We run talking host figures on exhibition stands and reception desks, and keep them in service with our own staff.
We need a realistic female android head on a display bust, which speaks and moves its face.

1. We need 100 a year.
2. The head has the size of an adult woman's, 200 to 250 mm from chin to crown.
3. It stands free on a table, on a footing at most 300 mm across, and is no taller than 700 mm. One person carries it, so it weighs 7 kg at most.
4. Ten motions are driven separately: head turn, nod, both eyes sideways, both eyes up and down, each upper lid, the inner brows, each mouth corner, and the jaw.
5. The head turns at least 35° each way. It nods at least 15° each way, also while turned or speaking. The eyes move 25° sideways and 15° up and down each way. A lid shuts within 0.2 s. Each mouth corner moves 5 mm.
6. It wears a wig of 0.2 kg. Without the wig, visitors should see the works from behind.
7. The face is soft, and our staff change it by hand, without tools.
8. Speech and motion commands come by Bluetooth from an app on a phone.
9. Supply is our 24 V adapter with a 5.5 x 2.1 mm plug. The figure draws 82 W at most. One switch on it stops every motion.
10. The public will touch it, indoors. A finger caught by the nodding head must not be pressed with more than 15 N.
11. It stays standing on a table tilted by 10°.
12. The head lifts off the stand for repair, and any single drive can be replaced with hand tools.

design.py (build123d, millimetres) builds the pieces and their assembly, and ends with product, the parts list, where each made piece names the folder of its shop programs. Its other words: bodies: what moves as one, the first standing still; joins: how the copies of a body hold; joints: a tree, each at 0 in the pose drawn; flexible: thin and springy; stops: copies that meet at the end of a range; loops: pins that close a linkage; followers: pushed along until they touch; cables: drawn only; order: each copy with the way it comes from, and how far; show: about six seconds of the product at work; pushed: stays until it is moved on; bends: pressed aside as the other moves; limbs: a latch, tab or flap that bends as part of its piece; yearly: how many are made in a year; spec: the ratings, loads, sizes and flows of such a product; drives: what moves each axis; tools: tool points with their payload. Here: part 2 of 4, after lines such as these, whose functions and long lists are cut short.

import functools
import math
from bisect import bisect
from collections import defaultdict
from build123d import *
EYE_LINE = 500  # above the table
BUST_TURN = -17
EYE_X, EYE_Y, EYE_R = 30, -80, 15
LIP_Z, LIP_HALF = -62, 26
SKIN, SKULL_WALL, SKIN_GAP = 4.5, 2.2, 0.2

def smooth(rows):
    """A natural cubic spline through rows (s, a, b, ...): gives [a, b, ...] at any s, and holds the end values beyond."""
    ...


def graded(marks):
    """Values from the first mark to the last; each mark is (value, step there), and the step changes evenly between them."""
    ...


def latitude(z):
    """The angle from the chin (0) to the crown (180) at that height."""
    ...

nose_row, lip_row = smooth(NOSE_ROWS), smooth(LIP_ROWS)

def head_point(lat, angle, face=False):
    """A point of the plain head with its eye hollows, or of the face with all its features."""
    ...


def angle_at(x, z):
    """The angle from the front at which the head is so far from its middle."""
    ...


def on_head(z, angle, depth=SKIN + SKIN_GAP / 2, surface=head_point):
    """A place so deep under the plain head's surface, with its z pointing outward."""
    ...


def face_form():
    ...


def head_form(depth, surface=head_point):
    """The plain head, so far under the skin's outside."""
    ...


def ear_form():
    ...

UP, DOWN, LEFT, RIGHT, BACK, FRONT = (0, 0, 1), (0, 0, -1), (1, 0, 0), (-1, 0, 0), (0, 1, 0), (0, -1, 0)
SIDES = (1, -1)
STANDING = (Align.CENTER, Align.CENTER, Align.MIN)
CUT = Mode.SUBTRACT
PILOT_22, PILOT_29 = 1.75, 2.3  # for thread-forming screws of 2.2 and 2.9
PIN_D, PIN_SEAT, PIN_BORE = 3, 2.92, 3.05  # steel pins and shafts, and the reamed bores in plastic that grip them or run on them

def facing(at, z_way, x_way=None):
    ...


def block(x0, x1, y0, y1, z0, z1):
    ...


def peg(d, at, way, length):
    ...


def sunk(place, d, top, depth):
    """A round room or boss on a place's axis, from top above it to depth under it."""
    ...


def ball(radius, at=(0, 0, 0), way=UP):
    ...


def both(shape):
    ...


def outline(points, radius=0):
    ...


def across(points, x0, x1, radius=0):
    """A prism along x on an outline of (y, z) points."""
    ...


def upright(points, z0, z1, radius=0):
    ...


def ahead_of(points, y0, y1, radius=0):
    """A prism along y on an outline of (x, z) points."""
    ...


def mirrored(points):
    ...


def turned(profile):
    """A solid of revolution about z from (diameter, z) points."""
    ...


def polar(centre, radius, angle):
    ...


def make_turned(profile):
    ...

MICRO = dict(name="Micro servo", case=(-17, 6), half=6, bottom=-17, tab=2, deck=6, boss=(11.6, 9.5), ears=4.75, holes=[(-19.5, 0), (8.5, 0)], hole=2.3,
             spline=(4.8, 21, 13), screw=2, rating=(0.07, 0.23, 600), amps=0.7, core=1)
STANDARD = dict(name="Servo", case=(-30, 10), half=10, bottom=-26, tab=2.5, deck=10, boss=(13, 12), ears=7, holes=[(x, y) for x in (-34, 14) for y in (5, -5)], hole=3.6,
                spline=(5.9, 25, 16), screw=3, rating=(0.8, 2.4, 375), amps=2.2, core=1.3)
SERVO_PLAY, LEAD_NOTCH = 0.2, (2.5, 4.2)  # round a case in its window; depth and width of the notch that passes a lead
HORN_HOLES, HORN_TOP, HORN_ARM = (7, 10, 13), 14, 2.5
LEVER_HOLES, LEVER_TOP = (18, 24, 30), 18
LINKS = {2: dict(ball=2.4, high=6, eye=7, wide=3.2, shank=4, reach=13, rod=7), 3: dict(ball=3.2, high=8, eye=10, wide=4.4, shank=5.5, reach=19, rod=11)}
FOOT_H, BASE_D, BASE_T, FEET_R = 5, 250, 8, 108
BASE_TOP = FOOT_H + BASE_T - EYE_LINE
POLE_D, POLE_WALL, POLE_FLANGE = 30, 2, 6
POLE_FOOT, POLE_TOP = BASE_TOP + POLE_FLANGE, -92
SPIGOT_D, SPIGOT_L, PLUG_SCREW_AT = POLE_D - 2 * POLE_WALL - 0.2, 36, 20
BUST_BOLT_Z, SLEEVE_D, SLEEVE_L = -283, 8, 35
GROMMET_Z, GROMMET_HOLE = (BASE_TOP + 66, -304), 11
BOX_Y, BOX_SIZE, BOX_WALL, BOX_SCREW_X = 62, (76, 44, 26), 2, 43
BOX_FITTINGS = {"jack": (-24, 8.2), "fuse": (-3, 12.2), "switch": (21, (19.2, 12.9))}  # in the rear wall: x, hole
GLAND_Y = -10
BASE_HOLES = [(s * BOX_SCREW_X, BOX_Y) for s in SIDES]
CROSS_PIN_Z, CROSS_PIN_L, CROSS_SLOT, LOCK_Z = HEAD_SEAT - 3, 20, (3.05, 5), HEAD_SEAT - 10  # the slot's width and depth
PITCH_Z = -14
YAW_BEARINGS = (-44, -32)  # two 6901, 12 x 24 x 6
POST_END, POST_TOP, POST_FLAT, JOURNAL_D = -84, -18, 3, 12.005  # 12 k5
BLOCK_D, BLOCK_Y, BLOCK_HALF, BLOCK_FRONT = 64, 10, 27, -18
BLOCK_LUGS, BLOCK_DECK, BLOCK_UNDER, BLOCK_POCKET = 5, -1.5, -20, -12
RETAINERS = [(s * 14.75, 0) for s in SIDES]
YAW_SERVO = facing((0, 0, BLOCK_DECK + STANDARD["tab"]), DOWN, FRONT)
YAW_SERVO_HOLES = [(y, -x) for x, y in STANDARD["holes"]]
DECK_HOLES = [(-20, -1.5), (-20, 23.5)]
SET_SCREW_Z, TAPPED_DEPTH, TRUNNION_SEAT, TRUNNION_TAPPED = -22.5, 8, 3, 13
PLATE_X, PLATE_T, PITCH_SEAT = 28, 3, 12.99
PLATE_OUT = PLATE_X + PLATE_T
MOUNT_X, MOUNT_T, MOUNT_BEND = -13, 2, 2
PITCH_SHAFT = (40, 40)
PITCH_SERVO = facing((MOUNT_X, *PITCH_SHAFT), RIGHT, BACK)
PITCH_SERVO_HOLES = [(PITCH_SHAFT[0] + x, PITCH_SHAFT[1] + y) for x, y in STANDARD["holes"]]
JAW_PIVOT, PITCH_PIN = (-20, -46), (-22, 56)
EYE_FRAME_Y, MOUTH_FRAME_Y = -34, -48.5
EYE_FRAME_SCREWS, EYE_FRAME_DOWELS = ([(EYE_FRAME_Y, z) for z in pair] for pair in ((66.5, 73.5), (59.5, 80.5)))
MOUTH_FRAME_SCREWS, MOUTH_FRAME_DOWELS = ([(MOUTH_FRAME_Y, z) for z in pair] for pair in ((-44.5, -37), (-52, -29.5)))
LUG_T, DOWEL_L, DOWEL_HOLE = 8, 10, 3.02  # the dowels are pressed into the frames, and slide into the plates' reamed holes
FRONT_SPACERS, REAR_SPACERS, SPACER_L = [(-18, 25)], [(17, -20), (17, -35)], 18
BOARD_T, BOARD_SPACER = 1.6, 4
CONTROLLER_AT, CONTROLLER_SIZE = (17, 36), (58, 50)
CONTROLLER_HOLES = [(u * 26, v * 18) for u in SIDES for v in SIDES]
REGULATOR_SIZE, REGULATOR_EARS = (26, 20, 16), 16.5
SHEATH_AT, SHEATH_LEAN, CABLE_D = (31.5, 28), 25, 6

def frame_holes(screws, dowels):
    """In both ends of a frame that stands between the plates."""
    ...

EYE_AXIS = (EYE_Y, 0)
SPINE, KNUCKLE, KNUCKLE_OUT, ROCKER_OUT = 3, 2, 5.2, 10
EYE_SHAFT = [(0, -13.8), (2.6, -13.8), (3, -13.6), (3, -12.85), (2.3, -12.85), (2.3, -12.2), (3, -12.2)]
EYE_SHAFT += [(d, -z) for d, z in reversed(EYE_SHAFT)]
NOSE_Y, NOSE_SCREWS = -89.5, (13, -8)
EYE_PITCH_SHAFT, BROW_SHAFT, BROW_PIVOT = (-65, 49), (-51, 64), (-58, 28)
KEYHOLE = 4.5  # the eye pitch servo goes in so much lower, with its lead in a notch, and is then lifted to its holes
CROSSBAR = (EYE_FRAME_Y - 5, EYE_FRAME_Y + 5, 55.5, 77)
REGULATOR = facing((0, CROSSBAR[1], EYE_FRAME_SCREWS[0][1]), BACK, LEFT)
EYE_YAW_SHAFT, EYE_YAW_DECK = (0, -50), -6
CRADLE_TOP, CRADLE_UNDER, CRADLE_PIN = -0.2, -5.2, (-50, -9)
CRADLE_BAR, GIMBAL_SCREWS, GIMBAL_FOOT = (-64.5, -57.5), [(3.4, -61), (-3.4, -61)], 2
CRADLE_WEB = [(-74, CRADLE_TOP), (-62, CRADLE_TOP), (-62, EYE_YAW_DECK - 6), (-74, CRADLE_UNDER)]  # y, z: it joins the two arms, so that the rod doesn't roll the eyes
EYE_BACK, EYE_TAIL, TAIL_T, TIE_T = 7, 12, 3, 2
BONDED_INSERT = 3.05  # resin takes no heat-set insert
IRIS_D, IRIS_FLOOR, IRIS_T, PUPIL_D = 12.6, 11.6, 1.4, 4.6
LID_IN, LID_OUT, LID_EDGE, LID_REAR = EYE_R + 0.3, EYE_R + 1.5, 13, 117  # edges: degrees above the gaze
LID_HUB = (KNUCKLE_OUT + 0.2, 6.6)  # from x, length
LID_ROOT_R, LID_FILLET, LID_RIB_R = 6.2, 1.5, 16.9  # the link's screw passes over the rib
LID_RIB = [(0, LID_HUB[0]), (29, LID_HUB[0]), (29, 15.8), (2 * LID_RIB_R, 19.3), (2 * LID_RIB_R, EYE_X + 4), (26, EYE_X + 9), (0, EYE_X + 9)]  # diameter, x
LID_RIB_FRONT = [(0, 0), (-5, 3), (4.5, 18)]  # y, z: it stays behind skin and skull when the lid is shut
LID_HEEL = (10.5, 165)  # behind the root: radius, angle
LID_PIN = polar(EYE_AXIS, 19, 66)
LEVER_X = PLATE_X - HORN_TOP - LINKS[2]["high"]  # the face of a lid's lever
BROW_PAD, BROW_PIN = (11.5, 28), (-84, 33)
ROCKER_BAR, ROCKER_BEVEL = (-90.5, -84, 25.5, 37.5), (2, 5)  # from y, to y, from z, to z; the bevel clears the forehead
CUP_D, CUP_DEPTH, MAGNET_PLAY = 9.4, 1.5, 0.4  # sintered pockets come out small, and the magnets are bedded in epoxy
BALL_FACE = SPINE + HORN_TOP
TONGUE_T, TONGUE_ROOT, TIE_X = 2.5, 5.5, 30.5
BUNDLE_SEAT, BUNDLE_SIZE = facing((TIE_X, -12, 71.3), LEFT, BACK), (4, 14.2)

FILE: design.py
SUPPLY_SEAT, SUPPLY_SIZE = facing((-TIE_X, -18, 81), RIGHT, BACK), (2, 5.2)
FACE_SEAT, FACE_SIZE = facing((0, -33, 29), DOWN, BACK), (4, 5.4)


def brow_place(side, depth=SKIN + SKIN_GAP / 2):
    return on_head(BROW_PAD[1], side * angle_at(*BROW_PAD), depth)


def tie_tongue(seat, wide):
    """A lip at its end keeps the tie on."""
    return ahead_of([(0, -TONGUE_ROOT), (0, 3), (-TONGUE_T - 1, 3), (-TONGUE_T - 1, 1.5), (-TONGUE_T, 1.5), (-TONGUE_T, -TONGUE_ROOT)], -wide / 2, wide / 2).moved(seat)


def make_eye_frame():
    front, rear, low, high = CROSSBAR
    spine = [(-82, 12), (-77, 12), (-70, 22), (-46, 23), (-35, 40), (rear, low), (rear, high), (front, high), (-45, 73), (-68, 73), (-75, 69), (-82, 46)]
    (x0, x1), half, (deep, wide) = MICRO["case"], MICRO["half"] + SERVO_PLAY, LEAD_NOTCH
    with BuildPart() as p:
        add([across(spine, -SPINE, SPINE, 1.5), across([(front, low), (rear, low), (rear, high), (front, high)], -PLATE_X, PLATE_X, 1)])
        add(both(across([(front, low), (rear, low), (rear, EYE_FRAME_DOWELS[1][1] + 4), (front, EYE_FRAME_DOWELS[1][1] + 4)], PLATE_X - LUG_T, PLATE_X, 1)))
        add(across([(NOSE_Y, -12), (-81, -12), (-79.5, -6), (-75.5, -2), (-75.5, 3), (-77, 14), (-81, 18), (NOSE_Y, 17)], -KNUCKLE, KNUCKLE, 1))
        add([peg(7.4, (0, NOSE_Y, z), BACK, 8.6) for z in NOSE_SCREWS])
        for s, seat, (_, broad) in ((1, BUNDLE_SEAT, BUNDLE_SIZE), (-1, SUPPLY_SEAT, SUPPLY_SIZE)):
            _, y, z = seat.position
            add([tie_tongue(seat, broad), block(s * (TIE_X - TONGUE_ROOT), s * PLATE_X, rear, y, z - broad / 2, z + broad / 2)])
        _, y, z = FACE_SEAT.position
        add([tie_tongue(FACE_SEAT, FACE_SIZE[1]), across([(y, z + 3), (y, low - 10), (-42, z + 6), (y - TONGUE_T, z + 3)], -FACE_SIZE[1] / 2, FACE_SIZE[1] / 2)])
        add([peg(PILOT_29, (0, NOSE_Y, z), BACK, 8.6) for z in NOSE_SCREWS] + [sunk(REGULATOR * Pos(s * REGULATOR_EARS, 0), PILOT_29, 0, rear - front) for s in SIDES], mode=CUT)
        add([*frame_holes(EYE_FRAME_SCREWS, EYE_FRAME_DOWELS), *(peg(PIN_SEAT, (-5, *at), LEFT, 10) for at in (EYE_AXIS, BROW_PIVOT))], mode=CUT)
        for (y, z), way, under, over in ((EYE_PITCH_SHAFT, 1, KEYHOLE, 0), (BROW_SHAFT, -1, 0, 10)):  # the brow's servo drops in from above
            add(block(-5, 5, y - way * (x1 + SERVO_PLAY), y - way * (x0 - SERVO_PLAY), z - half - under, z + half + over), mode=CUT)
            add([peg(PILOT_22, (-5, y - way * x, z), LEFT, 10) for x, _ in MICRO["holes"]], mode=CUT)
        y, z = EYE_PITCH_SHAFT[0] - x1, EYE_PITCH_SHAFT[1] - KEYHOLE
        add(block(-5, 5, y - SERVO_PLAY - deep, y, z - wide / 2, z + wide / 2), mode=CUT)
    return p.part


def make_eye_shaft():
    return make_turned(EYE_SHAFT)


def make_eye_cradle():
    x, y = EYE_YAW_SHAFT
    with BuildPart() as p:
        add(upright(mirrored([(EYE_X + 6.5, CRADLE_BAR[0]), (EYE_X + 6.5, CRADLE_BAR[1]), (24, CRADLE_BAR[1]), (22, -59)]), CRADLE_UNDER, CRADLE_TOP))
        for s in SIDES:
            add(across([(EYE_Y, 3.5), (-72, CRADLE_TOP), (-62, CRADLE_TOP), (-62, CRADLE_UNDER), (-74, CRADLE_UNDER), (EYE_Y, -3.5)], s * (KNUCKLE + 0.2), s * KNUCKLE_OUT))
            add(peg(8, (s * KNUCKLE_OUT, *EYE_AXIS), (-s, 0, 0), KNUCKLE_OUT - KNUCKLE - 0.2))
        add(across(CRADLE_WEB, -KNUCKLE_OUT, KNUCKLE_OUT))
        add([block(-23, BALL_FACE, -62, y + 4.5, EYE_YAW_DECK - 6, EYE_YAW_DECK), block(-23, BALL_FACE, -62, -57, EYE_YAW_DECK, -3)])
        add(block(x + MICRO["case"][0] - 0.2, x + MICRO["case"][1] + 0.2, y - 6.2, y + 7, -20, 0), mode=CUT)
        add([peg(PILOT_22, (x + u, y, 0), DOWN, 20) for u, _ in MICRO["holes"]] + [peg(PILOT_22, (s * EYE_X + u, v, 0), DOWN, 6) for s in SIDES for u, v in GIMBAL_SCREWS], mode=CUT)
        add([peg(PIN_BORE, (-9, *EYE_AXIS), LEFT, 18), peg(3, (BALL_FACE, *CRADLE_PIN), RIGHT, 5)], mode=CUT)
    return p.part


def make_eye_gimbal():
    """The arm that reaches into an eyeball and carries its upright pin."""
    front, rear = CRADLE_BAR
    with BuildPart() as p:
        add([block(-2.5, 2.5, EYE_Y, front - 0.2, CRADLE_UNDER, CRADLE_TOP), peg(6.2, (0, EYE_Y, CRADLE_UNDER), UP, CRADLE_TOP - CRADLE_UNDER)])
        add(upright(mirrored([(2.5, front - 3.5), (6, front), (6, rear)]), CRADLE_UNDER - GIMBAL_FOOT, CRADLE_UNDER))
        add([peg(PIN_SEAT, (0, EYE_Y, 0), DOWN, 9), *(peg(2.8, (*at, 0), DOWN, 9) for at in GIMBAL_SCREWS)], mode=CUT)  # with play, to centre the eye in its lid
    return p.part


def make_eyeball():
    with BuildPart() as p:
        add(ball(EYE_R, way=BACK))
        add(block(-20, 20, EYE_BACK, 20, -20, 20), mode=CUT)
        add([block(-3.2, 3.2, 5, EYE_TAIL, 0, TAIL_T), peg(6.4, (0, EYE_TAIL, 0), UP, TAIL_T)])
        add([upright(mirrored([(2.6, -1.6), (9.6, 9)]), CRADLE_UNDER - 0.2, 0), peg(7, (0, 0, 0), DOWN, 0.2 - CRADLE_UNDER)], mode=CUT)  # room for the gimbal
        add([peg(IRIS_D + 0.1, (0, -IRIS_FLOOR, 0), FRONT, 5), peg(PIN_BORE, (0, 0, -20), UP, 40), peg(BONDED_INSERT, (0, EYE_TAIL, 0), UP, TAIL_T)], mode=CUT)
    return p.part


def make_iris():
    with BuildPart() as p:
        add(turned([(PUPIL_D + 0.3, 0), (IRIS_D, 0), (IRIS_D, IRIS_T), (PUPIL_D + 0.3, IRIS_T)]))
    return p.part


def make_pupil():
    with BuildPart() as p:
        Cylinder(PUPIL_D / 2, IRIS_T, align=STANDING)
    return p.part


def make_cornea():
    with BuildPart() as p:
        Cylinder(IRIS_D / 2, 4, align=STANDING)
        add(ball(EYE_R, (0, 0, -IRIS_FLOOR - IRIS_T)), mode=Mode.INTERSECT)
    return p.part


def make_tie_bar():
    pin_y = EYE_Y + EYE_TAIL
    with BuildPart() as p:
        with BuildSketch():
            add(outline(mirrored([(4, -68), (8, -64.5), (EYE_X - 2.8, -64.5), (EYE_X - 2.8, pin_y), (EYE_X + 2.8, pin_y), (EYE_X + 2.8, -61), (6, -61), (4.5, -57.5)])))
            with Locations(*[(s * EYE_X, pin_y) for s in SIDES]):
                Circle(3.2)
                Circle(1.6, mode=CUT)
            with Locations((0, -59)):
                SlotCenterToCenter(8.4, 4, rotation=90, mode=CUT)
        extrude(amount=TIE_T)
    return p.part


def sector(radius, low, high, x0, x1):
    """A wedge about the eyes' axis, between two angles above the gaze."""
    return across([(0, 0), *(polar((0, 0), radius, 180 - a) for a in (low, (low + high) / 2, high))], x0, x1)


def make_left_lid():
    """A shell on a filleted root. Behind the skin, a rib runs from the lever across its whole top and carries it."""
    pin, about_x = (LID_PIN[0] - EYE_Y, LID_PIN[1]), facing((0, 0, 0), LEFT, DOWN)
    with BuildPart() as p:
        add([ball(LID_OUT, (EYE_X, 0, 0), LEFT), peg(2 * LID_ROOT_R, (LID_HUB[0], 0, 0), LEFT, EYE_X / 2)])
        fillet(p.edges().filter_by(GeomType.CIRCLE).filter_by(lambda e: abs(e.radius - LID_ROOT_R) < 0.01).sort_by(Axis.X)[-1], LID_FILLET)
        add(sector(30, LID_EDGE, LID_REAR, 0, EYE_X + EYE_R + 0.6), mode=Mode.INTERSECT)
        add(turned(LID_RIB).moved(about_x) & across([*LID_RIB_FRONT, polar((0, 0), 22, 180 - LID_REAR)], 0, 2 * EYE_X))
        add(sector(LID_HEEL[0], LID_REAR, LID_HEEL[1], LID_HUB[0], 17))
        add([ball(LID_IN, (EYE_X, 0, 0), LEFT), peg(7, (sum(LID_HUB), 0, 0), LEFT, 8), peg(12, (EYE_X, 0, 0), LEFT, 20)], mode=CUT)
        add([peg(7, (LID_HUB[0], 0, 0), LEFT, LID_HUB[1]), peg(6.4, (LEVER_X - 3, *pin), LEFT, 3)])
        add(across([(1, 12), (5.5, 8), (pin[0] + 2.6, pin[1] - 1), (pin[0] - 2.4, pin[1] + 1.4)], LID_HUB[0], LEVER_X))
        add([peg(PIN_BORE, (0, 0, 0), LEFT, 14), peg(3, (0, *pin), LEFT, 9)], mode=CUT)
    return p.part


def make_right_lid():
    return mirror(make_left_lid(), Plane.YZ)


def make_upper_lashes():
    """A fringe on the lid's edge, about the eye's centre."""
    with BuildPart() as p:
        with BuildSketch(Plane.XZ):
            Polygon((LID_OUT + 0.02, 0), (LID_OUT + 2.4, 0.3), (LID_OUT + 4.4, 1.7), (LID_OUT + 4.2, 2), (LID_OUT + 2.2, 0.9), (LID_OUT, 0.8), align=None)
        revolve(axis=Axis.Z, revolution_arc=84)
        add([Rot(0, 0, a) * upright([(LID_OUT + 1.2, 0), (LID_OUT + 6, -0.6), (LID_OUT + 6, 0.6)], -1, 4) for a in range(3, 84, 6)], mode=CUT)
    return p.part


def magnet_cup(place):
    """A pad's own magnet lies at the bottom; the skin's stands on it, and the rim drags it along."""
    return sunk(place, 6 + MAGNET_PLAY, 1, CUP_DEPTH + 3)


def make_brow_rocker():
    """The rod pulls at one end of the bar; deep arms on long knuckles keep both brows level."""
    (y, z), (front, rear, low, high), (back, down) = BROW_PIVOT, ROCKER_BAR, ROCKER_BEVEL
    with BuildPart() as p:
        add(across([(front, low), (rear, low), (rear, high), (front + back, high), (front, high - down)], -BALL_FACE, BROW_PAD[0] + 3))
        for s in SIDES:
            add([across([(rear, low), (y, low), (y, z + 3), (rear, high)], s * (SPINE + 0.25), s * ROCKER_OUT), peg(7, (s * ROCKER_OUT, y, z), (-s, 0, 0), ROCKER_OUT - SPINE - 0.25)])
            add(sunk(brow_place(s), CUP_D, -0.3, 7))
        add(peg(7, (-BALL_FACE, *BROW_PIN), LEFT, 5))
        add([*(magnet_cup(brow_place(s)) for s in SIDES), peg(PIN_BORE, (-ROCKER_OUT, y, z), LEFT, 2 * ROCKER_OUT), peg(3, (-BALL_FACE, *BROW_PIN), LEFT, 5)], mode=CUT)
    return p.part


# ---------------------------------------------------------------- mouth
PALATE, JAW_SHELF, LOWER_SETBACK = -47, -78, 2.5
GUM_H, TOOTH_H, GUM_SCREWS = 7.5, 7, [(7, -80), (-7, -80)]
TEETH = [(3.9, -95, 8, 7.6, 3.2), (10.6, -92.8, 30, 6.4, 3.4), (15.5, -88.5, 52, 6.4, 4.4), (18.6, -82.7, 70, 6.4, 5.4), (20.4, -76.3, 79, 6.4, 5.6), (21.3, -69.6, 84, 6.8, 6)]  # x, y, turn, width, depth
TONGUE_STUD = (0, -74)
# A mouth corner rides on a steel stem in a reamed guide, up the cheek toward the ear. Sizes along the stem count from behind the point that it aims at.
STEM_AIM, CORNER_TRAVEL, CORNER_RISE, CORNER_SPLAY = (31, -62), 6, 47, 34  # x, z on the face; degrees above the level, and outward from the back
CORNER_PAD = (38, -61)  # x, z: beside the stem, well clear of the end of the lips' slit
STEM_FROM, STEM_L, GUIDE, GUIDE_HALF, OVERRUN = 5.5, 40, (18, 38), 3.5, 0.5  # the guide's ends stop it so far beyond its travel
CARRIER_END, STEM_END = GUIDE[0] - CORNER_TRAVEL - OVERRUN, STEM_FROM + STEM_L
STEM_BALL = Pos(0, 0, STEM_END + 5) * Rot(0, 67, 0)  # on the stem's axis, and square to the rod
STEM_BALL_SEAT = STEM_BALL * Pos(0, 0, -LINKS[2]["high"] / 2)
OUTSIDE_FACE = PLATE_X - MICRO["tab"] + HORN_TOP  # of the horns on the plates' outsides
RAMUS = (36, 41)
JAW_PIN = (-5, -14)
JAW_BUSH = [(3.2, 0), (8, 0), (8, RAMUS[0] - 0.2 - PLATE_OUT), (5, RAMUS[0] - 0.2 - PLATE_OUT), (5, RAMUS[1] - 0.1 - PLATE_OUT), (4.4, RAMUS[1] + 0.2 - PLATE_OUT), (3.2, RAMUS[1] + 0.2 - PLATE_OUT)]
JAW_PADS = [(z, s * a) for z, a in ((-95, 24), (-77, 66)) for s in SIDES]  # z, angle from the front: at the chin and on the jawline
CHIN_GAP = 0.5  # under the skin, which slides over the jaw as it stretches
# The jaw is driven on its right only: a wall closes the chin to a box, and a web joins each arm to it, so that it opens level
SHELF_BACK = -65
CHIN_WALL = [(SHELF_BACK, JAW_SHELF - 3), (SHELF_BACK - 2, JAW_SHELF - 3), (-74, -103), (-72, -103)]  # y, z
JAW_WEB, JAW_WEB_X = [(-75, -80), (-66, -68), (-54, -68), (-50, -75), (-66, -90), (-75, -90)], 29
POWDER_HOLE, POWDER_HOLES = 6, [(s * 10, -87) for s in SIDES]  # in that wall: x, z


def corner_place(side):
    return on_head(CORNER_PAD[1], side * angle_at(*CORNER_PAD))


def carrier_place(side):
    """Just behind the mouth's corner, with z along the stem and x outward."""
    pad, (level, rise) = on_head(STEM_AIM[1], side * angle_at(*STEM_AIM)), polar((0, 0), 1, CORNER_RISE)
    back, out = polar((0, 0), level, CORNER_SPLAY)
    way, normal = Vector(side * out, back, rise), pad.z_axis.direction
    return facing((pad * Pos(0, 0, -5.5)).position, way, normal - way * normal.dot(way))


def make_corner_carrier():
    pad = carrier_place(1).inverse() * corner_place(1)
    with BuildPart() as p:
        add(sunk(pad, CUP_D, -0.3, 8))
        add(turned([(0, 1.5), (4.4, 1.5), (6.4, 3), (6.4, CARRIER_END), (0, CARRIER_END)]))
        add([magnet_cup(pad), peg(PIN_SEAT, (0, 0, STEM_FROM - 1), UP, 10)], mode=CUT)
    return p.part


def make_right_corner_carrier():
    return mirror(make_corner_carrier(), Plane.XZ)


def make_stem_head():
    """Takes the rod's ball; its tongue lies on the guide's flat and keeps the stem from turning."""
    half, foot, flat = GUIDE_HALF, GUIDE[1] + OVERRUN, GUIDE_HALF + 0.25
    with BuildPart() as p:
        add(ahead_of([(-half, foot), (flat, foot), (flat, foot - 11), (flat + 2, foot - 11), (flat + 2, foot + 3), (half, STEM_END), (-6.5, STEM_END), (-6.5, foot + 4)], -half, half))
        add(sunk(STEM_BALL_SEAT, 6.4, 0, 4.5))
        add([peg(PIN_SEAT, (0, 0, foot), UP, 10), sunk(STEM_BALL_SEAT, 3, 0, 6)], mode=CUT)
    return p.part


def cheek():
    """The left guide, on a web and a wall that rise from the palate."""
    (start, end), half = GUIDE, GUIDE_HALF
    with BuildPart() as p:
        add([block(-half, half, -half, half, start, end).moved(carrier_place(1)), ahead_of([(0, start), (0, end), (-26, end), (-26, start)], -2.5, 2.5).moved(carrier_place(1))])
        add([block(0, PLATE_X - LUG_T, -100, 0, -70, 0), block(0, PLATE_X - 1, -100, 0, -70, PALATE)], mode=CUT)
        add(across([(-74, PALATE), (MOUTH_FRAME_Y, PALATE), (MOUTH_FRAME_Y, -30), (-57, -30), (-74, PALATE + 4)], PLATE_X - LUG_T, 24))
    return p.part


def make_mouth_frame():
    front, rear = MOUTH_FRAME_Y - 4.5, MOUTH_FRAME_Y + 4.5
    with BuildPart() as p:
        add(block(-PLATE_X, PLATE_X, front, rear, PALATE, PALATE + 8))
        add(upright(mirrored([(10, -91), (19, -84), (24, -68), (24, MOUTH_FRAME_Y)]), PALATE, PALATE + 3, 2))
        add(both(block(PLATE_X - LUG_T, PLATE_X, front, rear, MOUTH_FRAME_DOWELS[0][1] - 4, MOUTH_FRAME_DOWELS[1][1] + 4)) + both(cheek()))
        add([peg(7, (*at, PALATE), UP, 7) for at in GUM_SCREWS])
        add([sunk(carrier_place(s), PIN_BORE, GUIDE[1], -GUIDE[0]) for s in SIDES], mode=CUT)
        add([*frame_holes(MOUTH_FRAME_SCREWS, MOUTH_FRAME_DOWELS), *(peg(PILOT_22, (*at, PALATE), UP, 7) for at in GUM_SCREWS)], mode=CUT)
    return p.part


def tooth_row(sections):
    """Each tooth as a loft through (z, what is added to its half width, to its half depth)."""
    return [Solid.make_loft([Pos(s * x, y, z) * Rot(0, 0, s * turn) * outline(mirrored([(w / 2 + wide, -d / 2 - deep), (w / 2 + wide, d / 2 + deep)]), 0.9 * (d / 2 + deep)).outer_wire()
                             for z, wide, deep in sections], True) for x, y, turn, w, d in TEETH for s in SIDES]


def arch(grow, z0, z1):
    """A band along the row of teeth."""
    line = [(-x, y) for x, y, *_ in reversed(TEETH)] + [(x, y) for x, y, *_ in TEETH]
    band = Face(Wire([Edge.make_spline([Vector(*at, z0) for at in line])]).offset_2d(grow))
    return Solid.extrude(band, (0, 0, z1 - z0))


def make_teeth():
    """A row, standing on z = 0 with its roots below."""
    with BuildPart() as p:
        add(tooth_row([(-2, -0.3, 0), (1, -0.3, 0), (TOOTH_H - 1.2, -0.15, -0.15), (TOOTH_H, -0.5, -0.7)]))
        add(arch(0.9, -2, TOOTH_H - 1.6))
    return p.part


def make_gum():
    """Its floor lies on z = 0."""
    rim = mirrored([(0, -97.6), (8, -97), (16, -93), (22.5, -85), (25.5, -74), (26, -64)])
    with BuildPart() as p:
        add(upright(rim, 0, GUM_H, 2))
        add(upright(mirrored([(5, -90.5), (12, -86), (15.5, -76), (16, -60)]), 2, GUM_H, 2), mode=CUT)
        add([*tooth_row([(GUM_H - 2, -0.2, 0.1), (GUM_H, -0.2, 0.1)]), arch(1, GUM_H - 2, GUM_H), *(peg(2.4, (*at, 0), UP, 2) for at in GUM_SCREWS)], mode=CUT)
        add(peg(4.2, (*TONGUE_STUD, 0), UP, 2), mode=CUT)
    return p.part


def tongue_pockets():
    """Room for the heads of the gum's screws."""
    return [peg(5.4, (*at, 0), UP, 2.4) for at in GUM_SCREWS]


def make_tongue():
    """With the dark wall of the throat behind it; a barbed stud buttons it into the gum."""
    with BuildPart() as p:
        add(upright(mirrored([(5, -89.5), (11.3, -85.5), (14.5, -76), (15, -65)]), 0, 8, 3))
        fillet(p.faces().sort_by(Axis.Z)[-1].edges(), 2.5)
        add([block(-14.5, 14.5, -66.5, -64, 0, 22), Pos(*TONGUE_STUD) * turned([(0, 0), (4, 0), (4, -2), (5.2, -2), (5.2, -2.4), (3.2, -4), (0, -4)])])
        add(tongue_pockets(), mode=CUT)
    return p.part


def make_jaw_bush():
    return make_turned(JAW_BUSH)


def shell_of(region, gap=SKIN_GAP):
    """The part of the skull's wall that lies in a region."""
    return (head_form(SKIN + gap) & region) - head_form(SKIN + gap + SKULL_WALL)


def make_jaw():
    y, z = JAW_PIVOT
    lean = math.degrees(math.atan2(JAW_PIN[1] - z, JAW_PIN[0] - y))
    with BuildPart() as p:
        add(shell_of(across([(-110, JAW_SHELF), (-75, JAW_SHELF), (-68, -67), (-44, -67), (-44, -78), (-64, -90), (-72, -104), (-72, -112), (-110, -112)], -60, 60), CHIN_GAP))
        add(head_form(SKIN + 1.3) & block(-60, 60, -110, SHELF_BACK, JAW_SHELF - 3, JAW_SHELF - 0.3))
        add(head_form(SKIN + 1.3) & across(CHIN_WALL, -60, 60))
        add([head_form(SKIN + 1.3) & web for web in both(across(JAW_WEB, JAW_WEB_X, RAMUS[1]))])
        add([peg(POWDER_HOLE, (u, SHELF_BACK, v), FRONT, 6) for u, v in POWDER_HOLES], mode=CUT)
        add([upright(mirrored([(12, -90), (20, -76), (20, -66)]), JAW_SHELF - 1, JAW_SHELF), *(peg(6, (u, v + LOWER_SETBACK, JAW_SHELF), DOWN, 7) for u, v in GUM_SCREWS)])
        for s in SIDES:
            add([across([(y - 4, z + 6.5), (-40, -51), (-54, -60), (-66, -66.5), (-66, -73), (-45, -76), (-30, -63), (y + 5, z - 5.5)], s * RAMUS[0], s * RAMUS[1]) & head_form(SKIN + 1.3),
                 peg(16, (s * RAMUS[0], y, z), (s, 0, 0), RAMUS[1] - RAMUS[0])])
        lever = [polar(centre, radius, lean + s * 90) for centre, radius, s in ((JAW_PIVOT, 7.8, 1), (JAW_PIVOT, 7.8, -1), (JAW_PIN, 3.6, -1), (JAW_PIN, 3.6, 1))]
        add([across(lever, -OUTSIDE_FACE, -RAMUS[0]), peg(7.4, (-RAMUS[0], *JAW_PIN), RIGHT, OUTSIDE_FACE - RAMUS[0])])
        add([sunk(on_head(*at), CUP_D + 1, -1.6, 6.5) for at in JAW_PADS])
        add([magnet_cup(on_head(*at)) for at in JAW_PADS] + [peg(PILOT_22, (u, v + LOWER_SETBACK, JAW_SHELF), DOWN, 7) for u, v in GUM_SCREWS], mode=CUT)
        add([peg(5.2, (-45, y, z), LEFT, 90), peg(3, (-OUTSIDE_FACE, *JAW_PIN), LEFT, 5), peg(7, (TONGUE_STUD[0], TONGUE_STUD[1] + LOWER_SETBACK, JAW_SHELF), DOWN, 4)], mode=CUT)
    return p.part


# ---------------------------------------------------------------- skull, dome and face
RIM_LEAN, RIM_Y, DOME_FOOT, DOME_WALL = 29.5, 4.5, -12, 1.8  # the rim of face and dome leans forward, and crosses the eye line at RIM_Y
SKULL_FOOT, SKULL_SEAM = -45, 5
RIM_MAGNETS = [(86, 36), (70, 53), (42, 77), (6, 86), (-24, 88), (-54, 83)]  # z, angle from the front: along the face's rim, down to the angle of the jaw
SKULL_MAGNETS = [(91, 0)] + [(z, s * a) for z, a in ((36, 64), (-27, 40), (-31, 14), (-24, 70), *RIM_MAGNETS) for s in SIDES]
DOME_SCREWS = [(z, s * a) for z, a in ((102, 43), (20, 99)) for s in SIDES]
DOME_BOSS = 0.45  # how far under the dome each boss ends, at its middle
COVER_SCREWS = [(57, 24), (57, -24)]
FOREHEAD_WINDOW = [(22, 80), (38, 64), (41, 49)]
EYE_WINDOW = [(8.5, -4), (22, -18), (41, -18), (52, 0), (46, 15), (33, 21), (21, 16), (8.5, 4)]
CHEEK_WINDOW = [(23.5, -33), (36.5, -33), (35, -42.5), (25, -42.5)]
BROW_SLOT = (5.7, 15.5, 45)  # half width, from z, to z
SPEAKERS, SPEAKER_D, SPEAKER_DEPTH = [(-29, 140), (-29, -140)], 28, 10
INLET = Pos(-17, 63, -19) * Rot(28, -17, 0)  # the supply cable comes in along z, through a grommet in the floor of a cup
INLET_D, INLET_FLOOR, RELIEF_T, RELIEF_AT = 15.5, 2, 2, 9.5  # behind it, it is tied to a tongue
LEAD_EYE = on_head(-35, 180, SKIN + SKIN_GAP + SKULL_WALL + 1.6) * Rot(0, -90, 0)  # the far speaker's lead is threaded through it
FACE_MAGNET_T, TAB_D, TAB_T = 2, 12, 0.5  # each magnet of the face is bonded to a tab of mesh, and cast in with it
SLIT_END, SLIT_RELIEF = LIP_HALF - 2, 1  # the slit between the lips ends in round holes of this radius
STOP_R, STOP_W = 5, 2.5  # a horseshoe of mesh lies round each of them, and keeps it from tearing
SPACER_END, SCREW_SEAT = PLATE_OUT + SPACER_L, PLATE_OUT + SPACER_L + 3


def rim_y(z):
    return RIM_Y - z * math.tan(math.radians(RIM_LEAN))


JAWLINE = [(rim_y(DOME_FOOT), DOME_FOOT), (9, -32), (-2, -53), (-28, -72), (-56, -90), (-80, -111)]
EYE_OPENING = ([(16.2, -2.8), (19, 3.6), (24, 8.4), (31, 10), (38, 8.4), (43, 4.4), (45.4, 0.4)], [(45.4, 0.4), (41, -3.4), (35, -5.8), (28, -6.3), (21, -5), (16.2, -2.8)])
BROW_ROWS = [(13, 11.6, 17.4), (14.5, 11, 19.6), (20, 12.4, 21.2), (28, 14.8, 23), (36, 16.8, 24.6), (42, 17.8, 25), (47, 17, 23.2), (51.5, 15, 19.4), (54.5, 13, 14.6)]  # x, lower and upper edge
BROW_SECTION = [(0, 0), (0.33, 0), (0.67, 0), (1, 0), (1, 0.5), (0.67, 1.1), (0.33, 1.1), (0, 0.5)]  # share of the height, how far it stands off the skin
SOCKET_R = LID_OUT + 0.4
DOME_GAP, DOME_HOLE = 0.5, 4
DOME_FLARE, DOME_FLARE_FROM = 0.0006, 62
DOME_PULL = 55  # the dome is drawn at this angle above the level
DOME_PLACE = Pos(0, rim_y(DOME_FOOT), DOME_FOOT) * Rot(DOME_PULL - 90, 0, 0)


def flared(point, beyond, rate, ease):
    """The point moved outward, by a rate for each mm that it lies beyond a line."""
    return Vector(point.X * (1 + rate * (beyond + math.hypot(beyond, ease)) / 2), point.Y, point.Z)


def dome_point(lat, angle):
    """The dome flares toward its two tips, so that it leaves its tool."""
    point = head_point(lat, angle)
    return flared(point, DOME_FLARE_FROM - (point - DOME_PLACE.position).dot(DOME_PLACE.z_axis.direction), DOME_FLARE, 15)


def dome_form(depth):
    return head_form(depth, dome_point)


def on_dome(z, angle, depth=SKIN):
    return on_head(z, angle, depth, dome_point)


def forehead_window(inset):
    return ahead_of(mirrored([(x - inset, z + (inset if z < 50 else -inset)) for x, z in FOREHEAD_WINDOW]), -110, -55, 6)


def side_pads(spots):
    """Bosses from the wall to the chassis spacers, and the screws' ways through them."""
    pads = [peg(10, (s * SPACER_END, *at), (s, 0, 0), 20) & head_form(SKIN + 1.3) for s in SIDES for at in spots]
    return pads, [peg(d, (s * x, *at), (s, 0, 0), 20) for s in SIDES for at in spots for d, x in ((3.4, SPACER_END), (6.4, SCREW_SEAT))]


def make_front_skull():
    region = across([(-115, -46), (-74, -46), (-60, -56), (-42, -56), (-32, -61), (-18, -61), (-4, -50), (1, SKULL_FOOT + 3), (SKULL_SEAM, SKULL_FOOT + 3), (SKULL_SEAM, -1), (rim_y(125), 125), (-115, 125)], -80, 80)
    tabs = [Solid.extrude(Pos(0, 0, -8) * outline(mirrored([(8, -30), (8, 8)]), 4), (0, 0, 14)).moved(facing(place.position, place.z_axis.direction, Vector(0, 1, 0.5).cross(place.z_axis.direction)))
            for place in (on_head(*at) for at in DOME_SCREWS)]
    (pads, ways), (half, low, high) = side_pads(FRONT_SPACERS), BROW_SLOT
    with BuildPart() as p:
        add(shell_of(region.fuse(*tabs)))
        add([forehead_window(0), *both(ahead_of(EYE_WINDOW, -110, -64, 4)), *both(ahead_of(CHEEK_WINDOW, -110, -70, 3.5))], mode=CUT)
        add(both(ahead_of([(BROW_PAD[0] + u, z) for u, z in ((-half, low), (half, low), (half, high), (-half, high))], -110, -80, half - 0.2)), mode=CUT)
        add([sunk(on_head(*at), 11.5, -1.2, 4.6) for at in SKULL_MAGNETS] + pads)
        add([sunk(on_dome(*at), 8.5, -DOME_BOSS, 5.5) for at in DOME_SCREWS] + [peg(9, (0, NOSE_Y, z), FRONT, 8) & head_form(SKIN + 1.3) for z in NOSE_SCREWS])
        for z, a in COVER_SCREWS:
            place = on_head(z, a)
            add([sunk(place, 7, -3.6, 8.6), block(0, math.copysign(21, a), -3, 3, -7.4, -5).moved(place)])
        add([sunk(on_head(*at), 8 + MAGNET_PLAY, 1, 3.1) for at in SKULL_MAGNETS] + [sunk(on_dome(*at), 4, 1, 6) for at in DOME_SCREWS] + ways, mode=CUT)
        add([sunk(on_head(*at), PILOT_22, 0, 9) for at in COVER_SCREWS] + [peg(d, (0, NOSE_Y - back, z), FRONT, 9) for z in NOSE_SCREWS for d, back in ((3.2, 0), (6, 2))], mode=CUT)
        add(peg(4.5, (SPACER_END, *(a + b for a, b in zip(CONTROLLER_AT, CONTROLLER_HOLES[-1]))), LEFT, 20), mode=CUT)  # a driver's way to the controller's lower front screw
    return p.part


def make_forehead_cover():
    with BuildPart() as p:
        add(shell_of(forehead_window(0.4)))
        add([sunk(on_head(*at), 7.4, -1.2, 3.6) for at in COVER_SCREWS])
        add([sunk(on_head(*at), d, 1, deep) for at in COVER_SCREWS for d, deep in ((2.4, 5), (4.6, 2.1))], mode=CUT)
    return p.part

def make_rear_skull():
    pads, ways = side_pads(REAR_SPACERS)
    grille = [(4 * i + 2 * (j % 2), 3.5 * j) for i in range(-3, 4) for j in range(-3, 2) if math.hypot(4 * i + 2 * (j % 2), 3.5 * j) < 11]
    face, back, rim = -CABLE_D / 2, -CABLE_D / 2 - RELIEF_T, -INLET_D / 2
    tongue = [(rim + 0.5, 0), (rim + 0.5, 2), (face, 4), (face, RELIEF_AT + 3), (back - 1, RELIEF_AT + 3), (back - 1, RELIEF_AT + 1.5), (back, RELIEF_AT + 1.5), (back, RELIEF_AT - 1.5), (rim - 1.6, 3), (rim - 1.6, 0)]
    with BuildPart() as p:
        add(shell_of(block(-80, 80, SKULL_SEAM + 0.4, 100, SKULL_FOOT, DOME_FOOT + 4)))
        add(pads)
        for at in SPEAKERS:
            seat = turned([(SPEAKER_D - 3, 0), (SPEAKER_D + 3, 0), (SPEAKER_D + 3, 2.4 - SPEAKER_DEPTH), (SPEAKER_D + 0.3, 2.4 - SPEAKER_DEPTH), (SPEAKER_D + 0.3, 4.6 - SPEAKER_DEPTH), (SPEAKER_D - 3, 4.6 - SPEAKER_DEPTH)])
            add(seat.moved(on_head(*at)) & head_form(SKIN + 1.3))
            add([sunk(on_head(*at) * Pos(*spot, 0), 2.6, 1, 4.3) for spot in grille], mode=CUT)
        add([sunk(INLET, INLET_D + 4, 0, 22) & head_form(SKIN + 1.3), sunk(INLET, INLET_D + 4, 0, INLET_FLOOR), ahead_of(tongue, -2.7, 2.7).moved(INLET)])
        add(sunk(LEAD_EYE, 6, 2, 2))
        add(sunk(LEAD_EYE, 3, 2, 2), mode=CUT)
        add([*ways, sunk(INLET, INLET_D, -INLET_FLOOR, 30), sunk(INLET, GROMMET_HOLE, 0, INLET_FLOOR), sunk(INLET, INLET_D - 1, 2, 0)], mode=CUT)
    return p.part


def make_skull_grommet():
    lip, wall = GROMMET_HOLE + 3, -INLET_FLOOR
    return make_turned([(7, wall - 1.5), (lip, wall - 1.5), (lip, wall), (GROMMET_HOLE, wall), (GROMMET_HOLE, 0), (lip, 0), (lip, 1.5), (7, 1.5)])


def make_speaker():
    return make_turned([(0, -1.2), (8, -1.6), (SPEAKER_D - 4, -0.4), (SPEAKER_D - 4, 0), (SPEAKER_D, 0), (SPEAKER_D, -2.4), (17, -3.6), (17, -5.5), (0, -5.5)])


def make_dome():
    own = DOME_PLACE.inverse()
    with BuildPart() as p:
        add(dome_form(SKIN - DOME_WALL).moved(own))
        add(across([(rim_y(DOME_FOOT) + DOME_GAP, DOME_FOOT), (110, DOME_FOOT), (110, 130), (rim_y(130) + DOME_GAP, 130)], -80, 80).moved(own), mode=Mode.INTERSECT)
        add(dome_form(SKIN).moved(own), mode=CUT)
        add([sunk(own * on_dome(*at), DOME_HOLE, 4, 2) for at in DOME_SCREWS], mode=CUT)
    return p.part


def behind_face():
    """All that lies behind the face's rim and under its jawline."""
    line = [Vector(-100, y, z) for y, z in JAWLINE]
    rest = [line[-1], (-100, JAWLINE[-1][0], -170), (-100, 170, -170), (-100, 170, 170), (-100, rim_y(170), 170), line[0]]
    return Solid.extrude(Face(Wire([Edge.make_spline(line), *Wire.make_polygon(rest, close=False).edges()])), (200, 0, 0))


def face_openings():
    rims = [Edge.make_spline([Vector(x, EYE_Y - 1, z) for x, z in rim]) for rim in EYE_OPENING]
    xs = [SLIT_END * k / 6 for k in range(-6, 7)]
    upper, lower = ([Vector(x, -80, LIP_Z + s * lip_row(abs(x))[2]) for x in xs] for s in SIDES)
    slit = Wire([Edge.make_spline(upper), Edge.make_line(upper[-1], lower[-1]), Edge.make_spline(lower[::-1]), Edge.make_line(lower[0], upper[0])])
    return [*both(Solid.extrude(Face(Wire(rims)), (0, -30, 0))), Solid.extrude(Face(slit), (0, -45, 0)).fuse(*both(peg(2 * SLIT_RELIEF, (SLIT_END, -80, LIP_Z), FRONT, 45)))]


def eye_sockets():
    return both(ball(SOCKET_R, (EYE_X, EYE_Y, 0), BACK))


def face_magnets():
    """Those that hold the face, then those that the pads drive: the place of each one's inner face, its diameter and its height."""
    driven = [place(s) for place in (brow_place, corner_place) for s in SIDES] + [on_head(*at) for at in JAW_PADS]
    return [(on_head(*at), 8, FACE_MAGNET_T) for at in SKULL_MAGNETS] + [(place * Pos(0, 0, -CUP_DEPTH), 6, 3) for place in driven]


def stop_place(side):
    """On the skin's inside, where the slit ends; its x points away from the lips."""
    place = on_head(LIP_Z - 1.1, side * angle_at(SLIT_END + 2.3, LIP_Z - 1.1), SKIN + 0.2)
    return place * Rot(0, 0, 90 - 90 * side)


def stop_blank():
    with BuildSketch() as s:
        with Locations((-STOP_R, 0)):
            SlotCenterToCenter(2 * STOP_R, 2 * STOP_R)
            SlotCenterToCenter(2 * STOP_R, 2 * (STOP_R - STOP_W), mode=CUT)
            Rectangle(3 * STOP_R, 3 * STOP_R, align=(Align.MAX, Align.CENTER), mode=CUT)
        fillet(s.vertices().group_by(Axis.X)[0], 1)
    return s.sketch


def face_inserts(under=0):
    """Each magnet with its tab, and both tear stops, with so much of the core's seat under them."""
    tabbed = [turned([(0, -under), (d, -under), (d, high), (TAB_D, high), (TAB_D, high + TAB_T), (0, high + TAB_T)]).moved(place) for place, d, high in face_magnets()]
    return tabbed + [Solid.extrude(Pos(0, 0, -under) * stop_blank().face(), (0, 0, under + TAB_T)).moved(stop_place(s)) for s in SIDES]


def make_tear_stop():
    with BuildPart() as p:
        extrude(stop_blank(), TAB_T)
    return p.part


def make_mesh_tab():
    with BuildPart() as p:
        Cylinder(TAB_D / 2, TAB_T, align=STANDING)
    return p.part


def make_face_skin():
    """Poured platinum silicone, Shore 00-30. It takes 0.4 N m at the jaw in speech and 0.7 wide open, and up to 4.5 N along a corner's stem."""
    with BuildPart() as p:
        add(face_form())
        add(behind_face(), mode=CUT)
        add(both(ear_form()))
        add(head_form(SKIN), mode=CUT)
        add(face_openings(), mode=CUT)
        add(eye_sockets() + face_inserts(1.5), mode=CUT)
    return p.part


def make_left_brow():
    edges, rings = smooth(BROW_ROWS), []
    for x in graded([(BROW_ROWS[0][0], 0.8), (20, 2), (BROW_ROWS[-1][0], 1.5)]):
        low, high = edges(x)
        ring = []
        for share, lift in BROW_SECTION:
            z = low + (high - low) * share
            ring.append(head_point(latitude(z), angle_at(x, z), True) - Vector(0, lift, 0))
        rings.append(Wire([Edge.make_spline(ring[:4]), Edge.make_line(ring[3], ring[4]), Edge.make_spline(ring[4:]), Edge.make_line(ring[-1], ring[0])]))
    with BuildPart() as p:
        add(Solid.make_loft(rings))
    return p.part


def make_right_brow():
    return mirror(make_left_brow(), Plane.YZ)


def make_left_lower_lashes():
    rim = [Vector(x, EYE_Y - 1, z) for x, z in EYE_OPENING[1]]
    lower, upper = (Edge.make_spline([v + Vector(0, 0, lift) for v in rim]).trim(0.06, 0.92) for lift in (0.03, 0.6))
    with BuildPart() as p:
        extrude(Face(Wire([lower, Edge.make_line(lower @ 1, upper @ 1), upper, Edge.make_line(upper @ 0, lower @ 0)])), 25, FRONT)
        add(ball(SOCKET_R + 3.6, (EYE_X, EYE_Y, 0)), mode=Mode.INTERSECT)
        add(ball(SOCKET_R + 0.1, (EYE_X, EYE_Y, 0)), mode=CUT)
    return p.part


def make_right_lower_lashes():
    return mirror(make_left_lower_lashes(), Plane.YZ)


# ---------------------------------------------------------------- where each copy goes, what it moves with, and when it is fitted
HEAD = Pos(0, 0, EYE_LINE)
BUST = Rot(0, 0, BUST_TURN)
HERE = Location()
NAMES = {1: "left", -1: "right"}
lead_exits = {name: (STANDARD, place * facing((STANDARD["case"][1], 0, STANDARD["bottom"] + 4), LEFT)) for name, place in (("head yaw", YAW_SERVO), ("head pitch", PITCH_SERVO))}
places, bodies, joins, joints, loops, drives, mates = defaultdict(list), defaultdict(list), [], [], [], [], []


def world(point):
    return [round(v, 3) for v in Vector(point) + Vector(0, 0, EYE_LINE)]


def way_of(place):
    return [round(v, 5) for v in place.z_axis.direction]


def fit(piece, place, body):
    places[piece].append(HEAD * place)
    bodies[body].append(f"{piece}-{len(places[piece])}")
    return bodies[body][-1]


def put(copies, way=None, travel=25):
    step = {"put": [copies] if isinstance(copies, str) else list(copies)}
    if isinstance(way, list):
        return {**step, "path": way}
    return {**step, "from": way_of(way) if isinstance(way, Location) else list(way), "travel": travel} if way else step


def along(piece, place, body, travel=14):
    """A screw, or any piece that comes in along its own axis."""
    return put(fit(piece, place, body), place, travel)


def joined(piece, place, body, host, how, travel=6, way=None):
    copy = fit(piece, place, body)
    joins.append([copy, host, how])
    return put(copy, way or place, travel)


def aside(name, steps, way, travel):
    return [{"group": name, "steps": steps}, put("@" + name, way, travel)]


def hinge(name, on, moves, at, axis, span=None):
    joints.append({"name": name, "type": "hinge", "on": on, "moves": moves, "at": world(at), "axis": list(axis), **({"range": span} if span else {})})


def meet(a, reach_a, b, reach_b, turn):
    """Where a crank about a meets a rod from b; turn picks the side."""
    gap, lean = math.dist(a, b), math.degrees(math.atan2(b[1] - a[1], b[0] - a[0]))
    return polar(a, reach_a, lean + turn * math.degrees(math.acos((gap ** 2 + reach_a ** 2 - reach_b ** 2) / (2 * gap * reach_a))))


def small_servo(name, kind, place, body, horn_way, screw, path=None):
    """Servo, tab screws and horn. It comes along a path, or without one from behind its wall. Gives the steps, and the servo's fixed and moving copy."""
    lead_exits[name] = kind, place * facing((kind["case"][1], 0, kind["bottom"] + 3), LEFT)
    turning, turned_to = name + " horn", facing(place.position, place.z_axis.direction, horn_way)
    pair = [fit(kind["name"], place, body), fit(kind["name"] + " shaft", turned_to, turning)]
    seat = Pos(0, 0, kind["tab"]) if path else Rot(180, 0, 0)
    steps = [put(pair, path or place * seat, 18), *(along(screw, place * Pos(*at) * seat, body, 9) for at in kind["holes"])]
    steps += [along("Horn", turned_to, turning, 6), along("Horn screw", turned_to * Pos(0, 0, HORN_TOP), turning, 7)]
    hinge(turning, body, turning, (place * Pos(0, 0, kind["boss"][1] - 2)).position, way_of(place))
    return steps, pair


def ball_at(x, at, side):
    """A ball link's centre, with z toward the head of its screw."""
    return facing((x, *at), (side, 0, 0))


def pushrod(name, d, rod, balls, driven):
    """A rod with two ball links, from the horn to the driven link. Gives its steps, and the seats of its screws."""
    size, k, body = {2: "", 3: "Large "}[d], LINKS[d], name + " rod"
    label = lambda piece: (size + piece).capitalize()
    start, end = (place.position for place in balls)
    way = (end - start).normalized()
    square = lambda place: place.z_axis.direction - way * way.dot(place.z_axis.direction)
    pairs = [[fit(label("link eye"), facing(place.position, square(place), way * s), body), fit(label("link ball"), place, carrier)] for place, s, carrier in zip(balls, SIDES, (name + " horn", driven))]
    shank = fit(rod, facing(end - way * k["rod"], way), body)
    joins.extend([shank, eye, "glue"] for eye, _ in pairs)  # the threads are locked once the length is set
    if abs(way.X) < 0.001:
        hinge(body, name + " horn", body, start, LEFT)
        loops.append({"between": [body, driven], "at": world(end), "axis": list(LEFT)})
    else:
        joints.append({"name": body, "type": "ball", "on": name + " horn", "moves": body, "at": world(start), "axis": [round(v, 5) for v in way]})
        loops.append({"between": [body, driven], "type": "ball", "at": world(end), "axis": way_of(balls[1])})
    return [put(pairs[0]), put(shank, tuple(way), 12), put(pairs[1], tuple(way), 12)], [place * Pos(0, 0, k["high"] / 2) for place in balls]


def rod_drive(name, kind, place, body, screw, path, crank, length, turn, pin, driven):
    """A small servo that works a ball through a horn and a rod. Gives the steps of the servo, of the rod, and its two screws."""
    side, shaft = round(place.z_axis.direction.X), (place.position.Y, place.position.Z)
    x, (pin_x, *pin_at) = place.position.X + side * (HORN_TOP + LINKS[2]["high"] / 2), pin.position
    tip = meet(shaft, crank, pin_at, math.sqrt((length + 2 * LINKS[2]["rod"]) ** 2 - (pin_x - x) ** 2), turn)
    servo, pair = small_servo(name, kind, place, body, (0, tip[0] - shaft[0], tip[1] - shaft[1]), screw, path)
    rod, heads = pushrod(name, 2, f"Rod {length}", [ball_at(x, tip, side), pin], driven)
    screws = [along("Screw M2x8", heads[0], name + " horn", 10), along("Link screw", heads[1], driven, 12)]
    return servo, aside(name + " rod", rod, (side, 0, 0), 40 if side * pin.z_axis.direction.X > 0 else 8), screws, pair


def drive(joint, pair, kind, least=1, mean=1):
    """The linkage gears the servo down: by its least ratio for the torque, by its mean ratio for the speed."""
    rated, peak, speed = kind["rating"]
    drives.append({"joint": joint, "by": pair, "rated": round(rated * least, 2), "peak": round(peak * least, 2), "speed": round(speed / mean)})


def insert(piece, place, body, host):
    return joined(piece, place, body, host, "press")  # melted in with a hot tip, its knurl filled by the nylon


def magnets(spots, host, body, piece="Magnet", drop=0):
    """Each is set on a magnetic gauge, north pole outward, and bedded in epoxy. Gives the steps."""
    steps = [joined(piece, place * Pos(0, 0, -3 - drop), body, host, "glue") for place in spots]
    mates.extend((step["put"][0], body) for step in steps)
    return steps


def dowels(spots, frame):
    return [joined("Dowel", facing((s * (PLATE_OUT - DOWEL_L), *at), (s, 0, 0)), "head", frame, "press", 10) for s in SIDES for at in spots]


def frame_screws(side, spots):
    return [along("Tapping screw 2.9", facing((side * PLATE_OUT, *at), (side, 0, 0)), "head") for at in spots]


# Machine screws without a locking nut take a medium thread-locker, except in the dome and the skull.
# The stand.
base = fit("Base", BUST * Pos(0, 0, BASE_TOP - BASE_T), "stand")
order = [put(base)]
order += [joined("Foot", BUST * Pos(*polar((0, 0), FEET_R, 45 + 90 * k), BASE_TOP - BASE_T), "stand", base, "glue", way=DOWN) for k in range(4)]
order += [along("Foot plug", BUST * Pos(0, 0, BASE_TOP), "stand"), along("Base screw", facing((0, 0, BASE_TOP - BASE_T + 0.2), DOWN), "stand", 35)]
order += [along("Pole", BUST * Pos(0, 0, POLE_FOOT), "stand", 45)]
order += [along("Pole screw", BUST * facing((0, s * POLE_D / 2, POLE_FOOT + PLUG_SCREW_AT), (0, s, 0)), "stand") for s in SIDES]
box_place = BUST * Pos(0, BOX_Y, BASE_TOP)
panel = {kind: box_place * facing((x, BOX_SIZE[1] / 2, BOX_SIZE[2] / 2), BACK, LEFT) for kind, (x, _) in BOX_FITTINGS.items()}
box = fit("Socket box", box_place, "stand")
steps = [put(box), joined("Switch", panel["switch"], "stand", box, "snap", 22)]
for piece, nut, kind, back in (("Supply socket", "Socket nut", "jack", 12), ("Fuse holder", "Fuse holder nut", "fuse", 26)):
    steps += [along(piece, panel[kind], "stand", 30), along(nut, panel[kind] * Pos(0, 0, -BOX_WALL) * Rot(180, 0, 0), "stand", back)]
GLAND = box_place * Pos(0, GLAND_Y, BOX_SIZE[2])
steps += [along("Cable gland", GLAND, "stand"), along("Gland nut", GLAND * Pos(0, 0, -BOX_WALL) * Rot(180, 0, 0), "stand", 8)]
order += aside("socket box", steps, UP, 30) + [along("Screw M3x8", BUST * Pos(*at, BASE_TOP + 3), "stand") for at in BASE_HOLES]
order += [joined("Grommet", BUST * Pos(0, 0, z), "stand", "Pole-1", "snap", 12, BUST * facing((0, 0, 0), BACK)) for z in GROMMET_Z]
order += [along("Top plug", BUST * Pos(0, 0, POLE_TOP), "stand", 45)]
order += [along("Pole screw", BUST * facing((0, s * POLE_D / 2, POLE_TOP - PLUG_SCREW_AT), (0, s, 0)), "stand") for s in SIDES]
shell, foam, chest = (fit(piece, BUST, "stand") for piece in ("Bust shell", "Chest foam", "Chest skin"))
joins += [[foam, shell, "glue"], [chest, foam, "overmould"], [chest, shell, "overmould"]]
order += aside("bust", [put(shell), put(foam, UP, 200), {"put": [chest], "in_place": "poured"}], UP, 260)
bolt_seat, nut_seat = (BUST * facing((s * SLEEVE_L / 2, 0, BUST_BOLT_Z), (s, 0, 0)) for s in SIDES)
order += [along("Bust sleeve", bolt_seat, "stand", 40), *(along("Bust washer", seat, "stand", 6) for seat in (bolt_seat, nut_seat))]
order += [along("Bust bolt", bolt_seat * Pos(0, 0, 1), "stand", 48), along("Bust nut", nut_seat * Pos(0, 0, 1), "stand", 10)]

# The pan and tilt unit. The bearings are pressed onto the post by their inner rings; then the block slides over them.
post = fit("Neck post", BUST, "stand")
steps = [put(post), joined("Cross pin", BUST * facing((-CROSS_PIN_L / 2, 0, CROSS_PIN_Z), LEFT), "stand", post, "press", 20)]
for z in YAW_BEARINGS:
    rings = [fit("Yaw bearing outer", Pos(0, 0, z), "yaw unit"), fit("Yaw bearing inner", Pos(0, 0, z), "stand")]
    joins += [[rings[1], post, "press"]]
    steps += [put(rings, UP, 30)]
    if z == YAW_BEARINGS[0]:
        steps += [along("Bearing spacer", Pos(0, 0, z + 6), "stand", 24), along("Outer spacer", Pos(0, 0, z + 6), "yaw unit", 24)]
steps += [along("Coupler", BUST, "stand"), along("Set screw", BUST * facing((0, -POST_FLAT - 5, SET_SCREW_Z), FRONT), "stand"), along("Yaw block", HERE, "yaw unit", 36)]
for at in RETAINERS:
    seat = facing((*at, YAW_BEARINGS[0]), DOWN)
    steps += [along("Washer", seat, "yaw unit"), along("Button screw", seat * Pos(0, 0, 0.5), "yaw unit")]
yaw_servo = [fit("Servo", YAW_SERVO, "yaw unit"), fit("Servo shaft", BUST * YAW_SERVO, "stand")]  # centred when the head looks to the bust's front
steps += [put(yaw_servo, UP, 25), *(along("Screw M3x8", Pos(*at, BLOCK_DECK + STANDARD["tab"]), "yaw unit") for at in YAW_SERVO_HOLES), along("Pitch mount", HERE, "yaw unit", 60)]
for at in DECK_HOLES:
    steps += [along("Washer", Pos(*at, BLOCK_DECK + MOUNT_T), "yaw unit"), along("Screw M3x8", Pos(*at, BLOCK_DECK + MOUNT_T + 0.5), "yaw unit")]


def board_steps(face, holes, body):
    """A board on spacers over a face. Gives the spacers' steps, the place of the board, and the screws' steps."""
    board = face * Pos(0, 0, BOARD_SPACER)
    spacers = [along("Board spacer", face * Pos(*at, 0), body, 5) for at in holes]
    return spacers, board, [along("Screw M2x8", board * Pos(*at, BOARD_T), body, 10) for at in holes]


PITCH_ROD = 40
lever_tip = meet(PITCH_SHAFT, LEVER_HOLES[-1], PITCH_PIN, PITCH_ROD + 2 * LINKS[3]["rod"], -1)
lever_place = facing(PITCH_SERVO.position, RIGHT, (0, lever_tip[0] - PITCH_SHAFT[0], lever_tip[1] - PITCH_SHAFT[1]))
pitch_servo = [fit("Servo", PITCH_SERVO, "yaw unit"), fit("Servo shaft", lever_place, "pitch horn")]
steps += [put(pitch_servo, RIGHT, 45)]
for at in PITCH_SERVO_HOLES:
    steps += [along("Servo screw", facing((MOUNT_X - STANDARD["tab"], *at), RIGHT), "yaw unit"), along("Nut", facing((MOUNT_X + MOUNT_T, *at), LEFT, UP), "yaw unit", 6)]
steps += [along("Pitch lever", lever_place, "pitch horn", 6), along("Screw M3x6", lever_place * Pos(0, 0, LEVER_TOP), "pitch horn")]
trunnions = {s: facing((s * BLOCK_HALF, 0, PITCH_Z), (s, 0, 0)) for s in SIDES}
steps += [along("Trunnion", trunnions[s], "yaw unit", 6) for s in SIDES]
chassis = steps
hinge("head yaw", "stand", "yaw unit", (0, 0, YAW_BEARINGS[1]), UP, [-40 + BUST_TURN, 40 + BUST_TURN])
# The chin would meet the bust sooner over a shoulder or with the jaw open: there the controller ends the nod at 13 or 15 degrees, and at 5 with both.
hinge("head pitch", "yaw unit", "head", (0, 0, PITCH_Z), LEFT, [-20, 20])
hinge("pitch horn", "yaw unit", "pitch horn", (MOUNT_X - 10, *PITCH_SHAFT), LEFT)
drive("head yaw", yaw_servo, STANDARD)
drive("head pitch", pitch_servo, STANDARD, 2.45, 2.75)

def past_lid(lift):
    """The way off the dowels: then a little up or down, so that the lid's rod passes over its rib."""
    return [[PLATE_T + 1.2, 0, 0], [0, 0, 2.2 * lift], [110, 0, 0]]


# The side plates with their servos.
plate_steps, lid_screws, corner_rods = {}, [], []
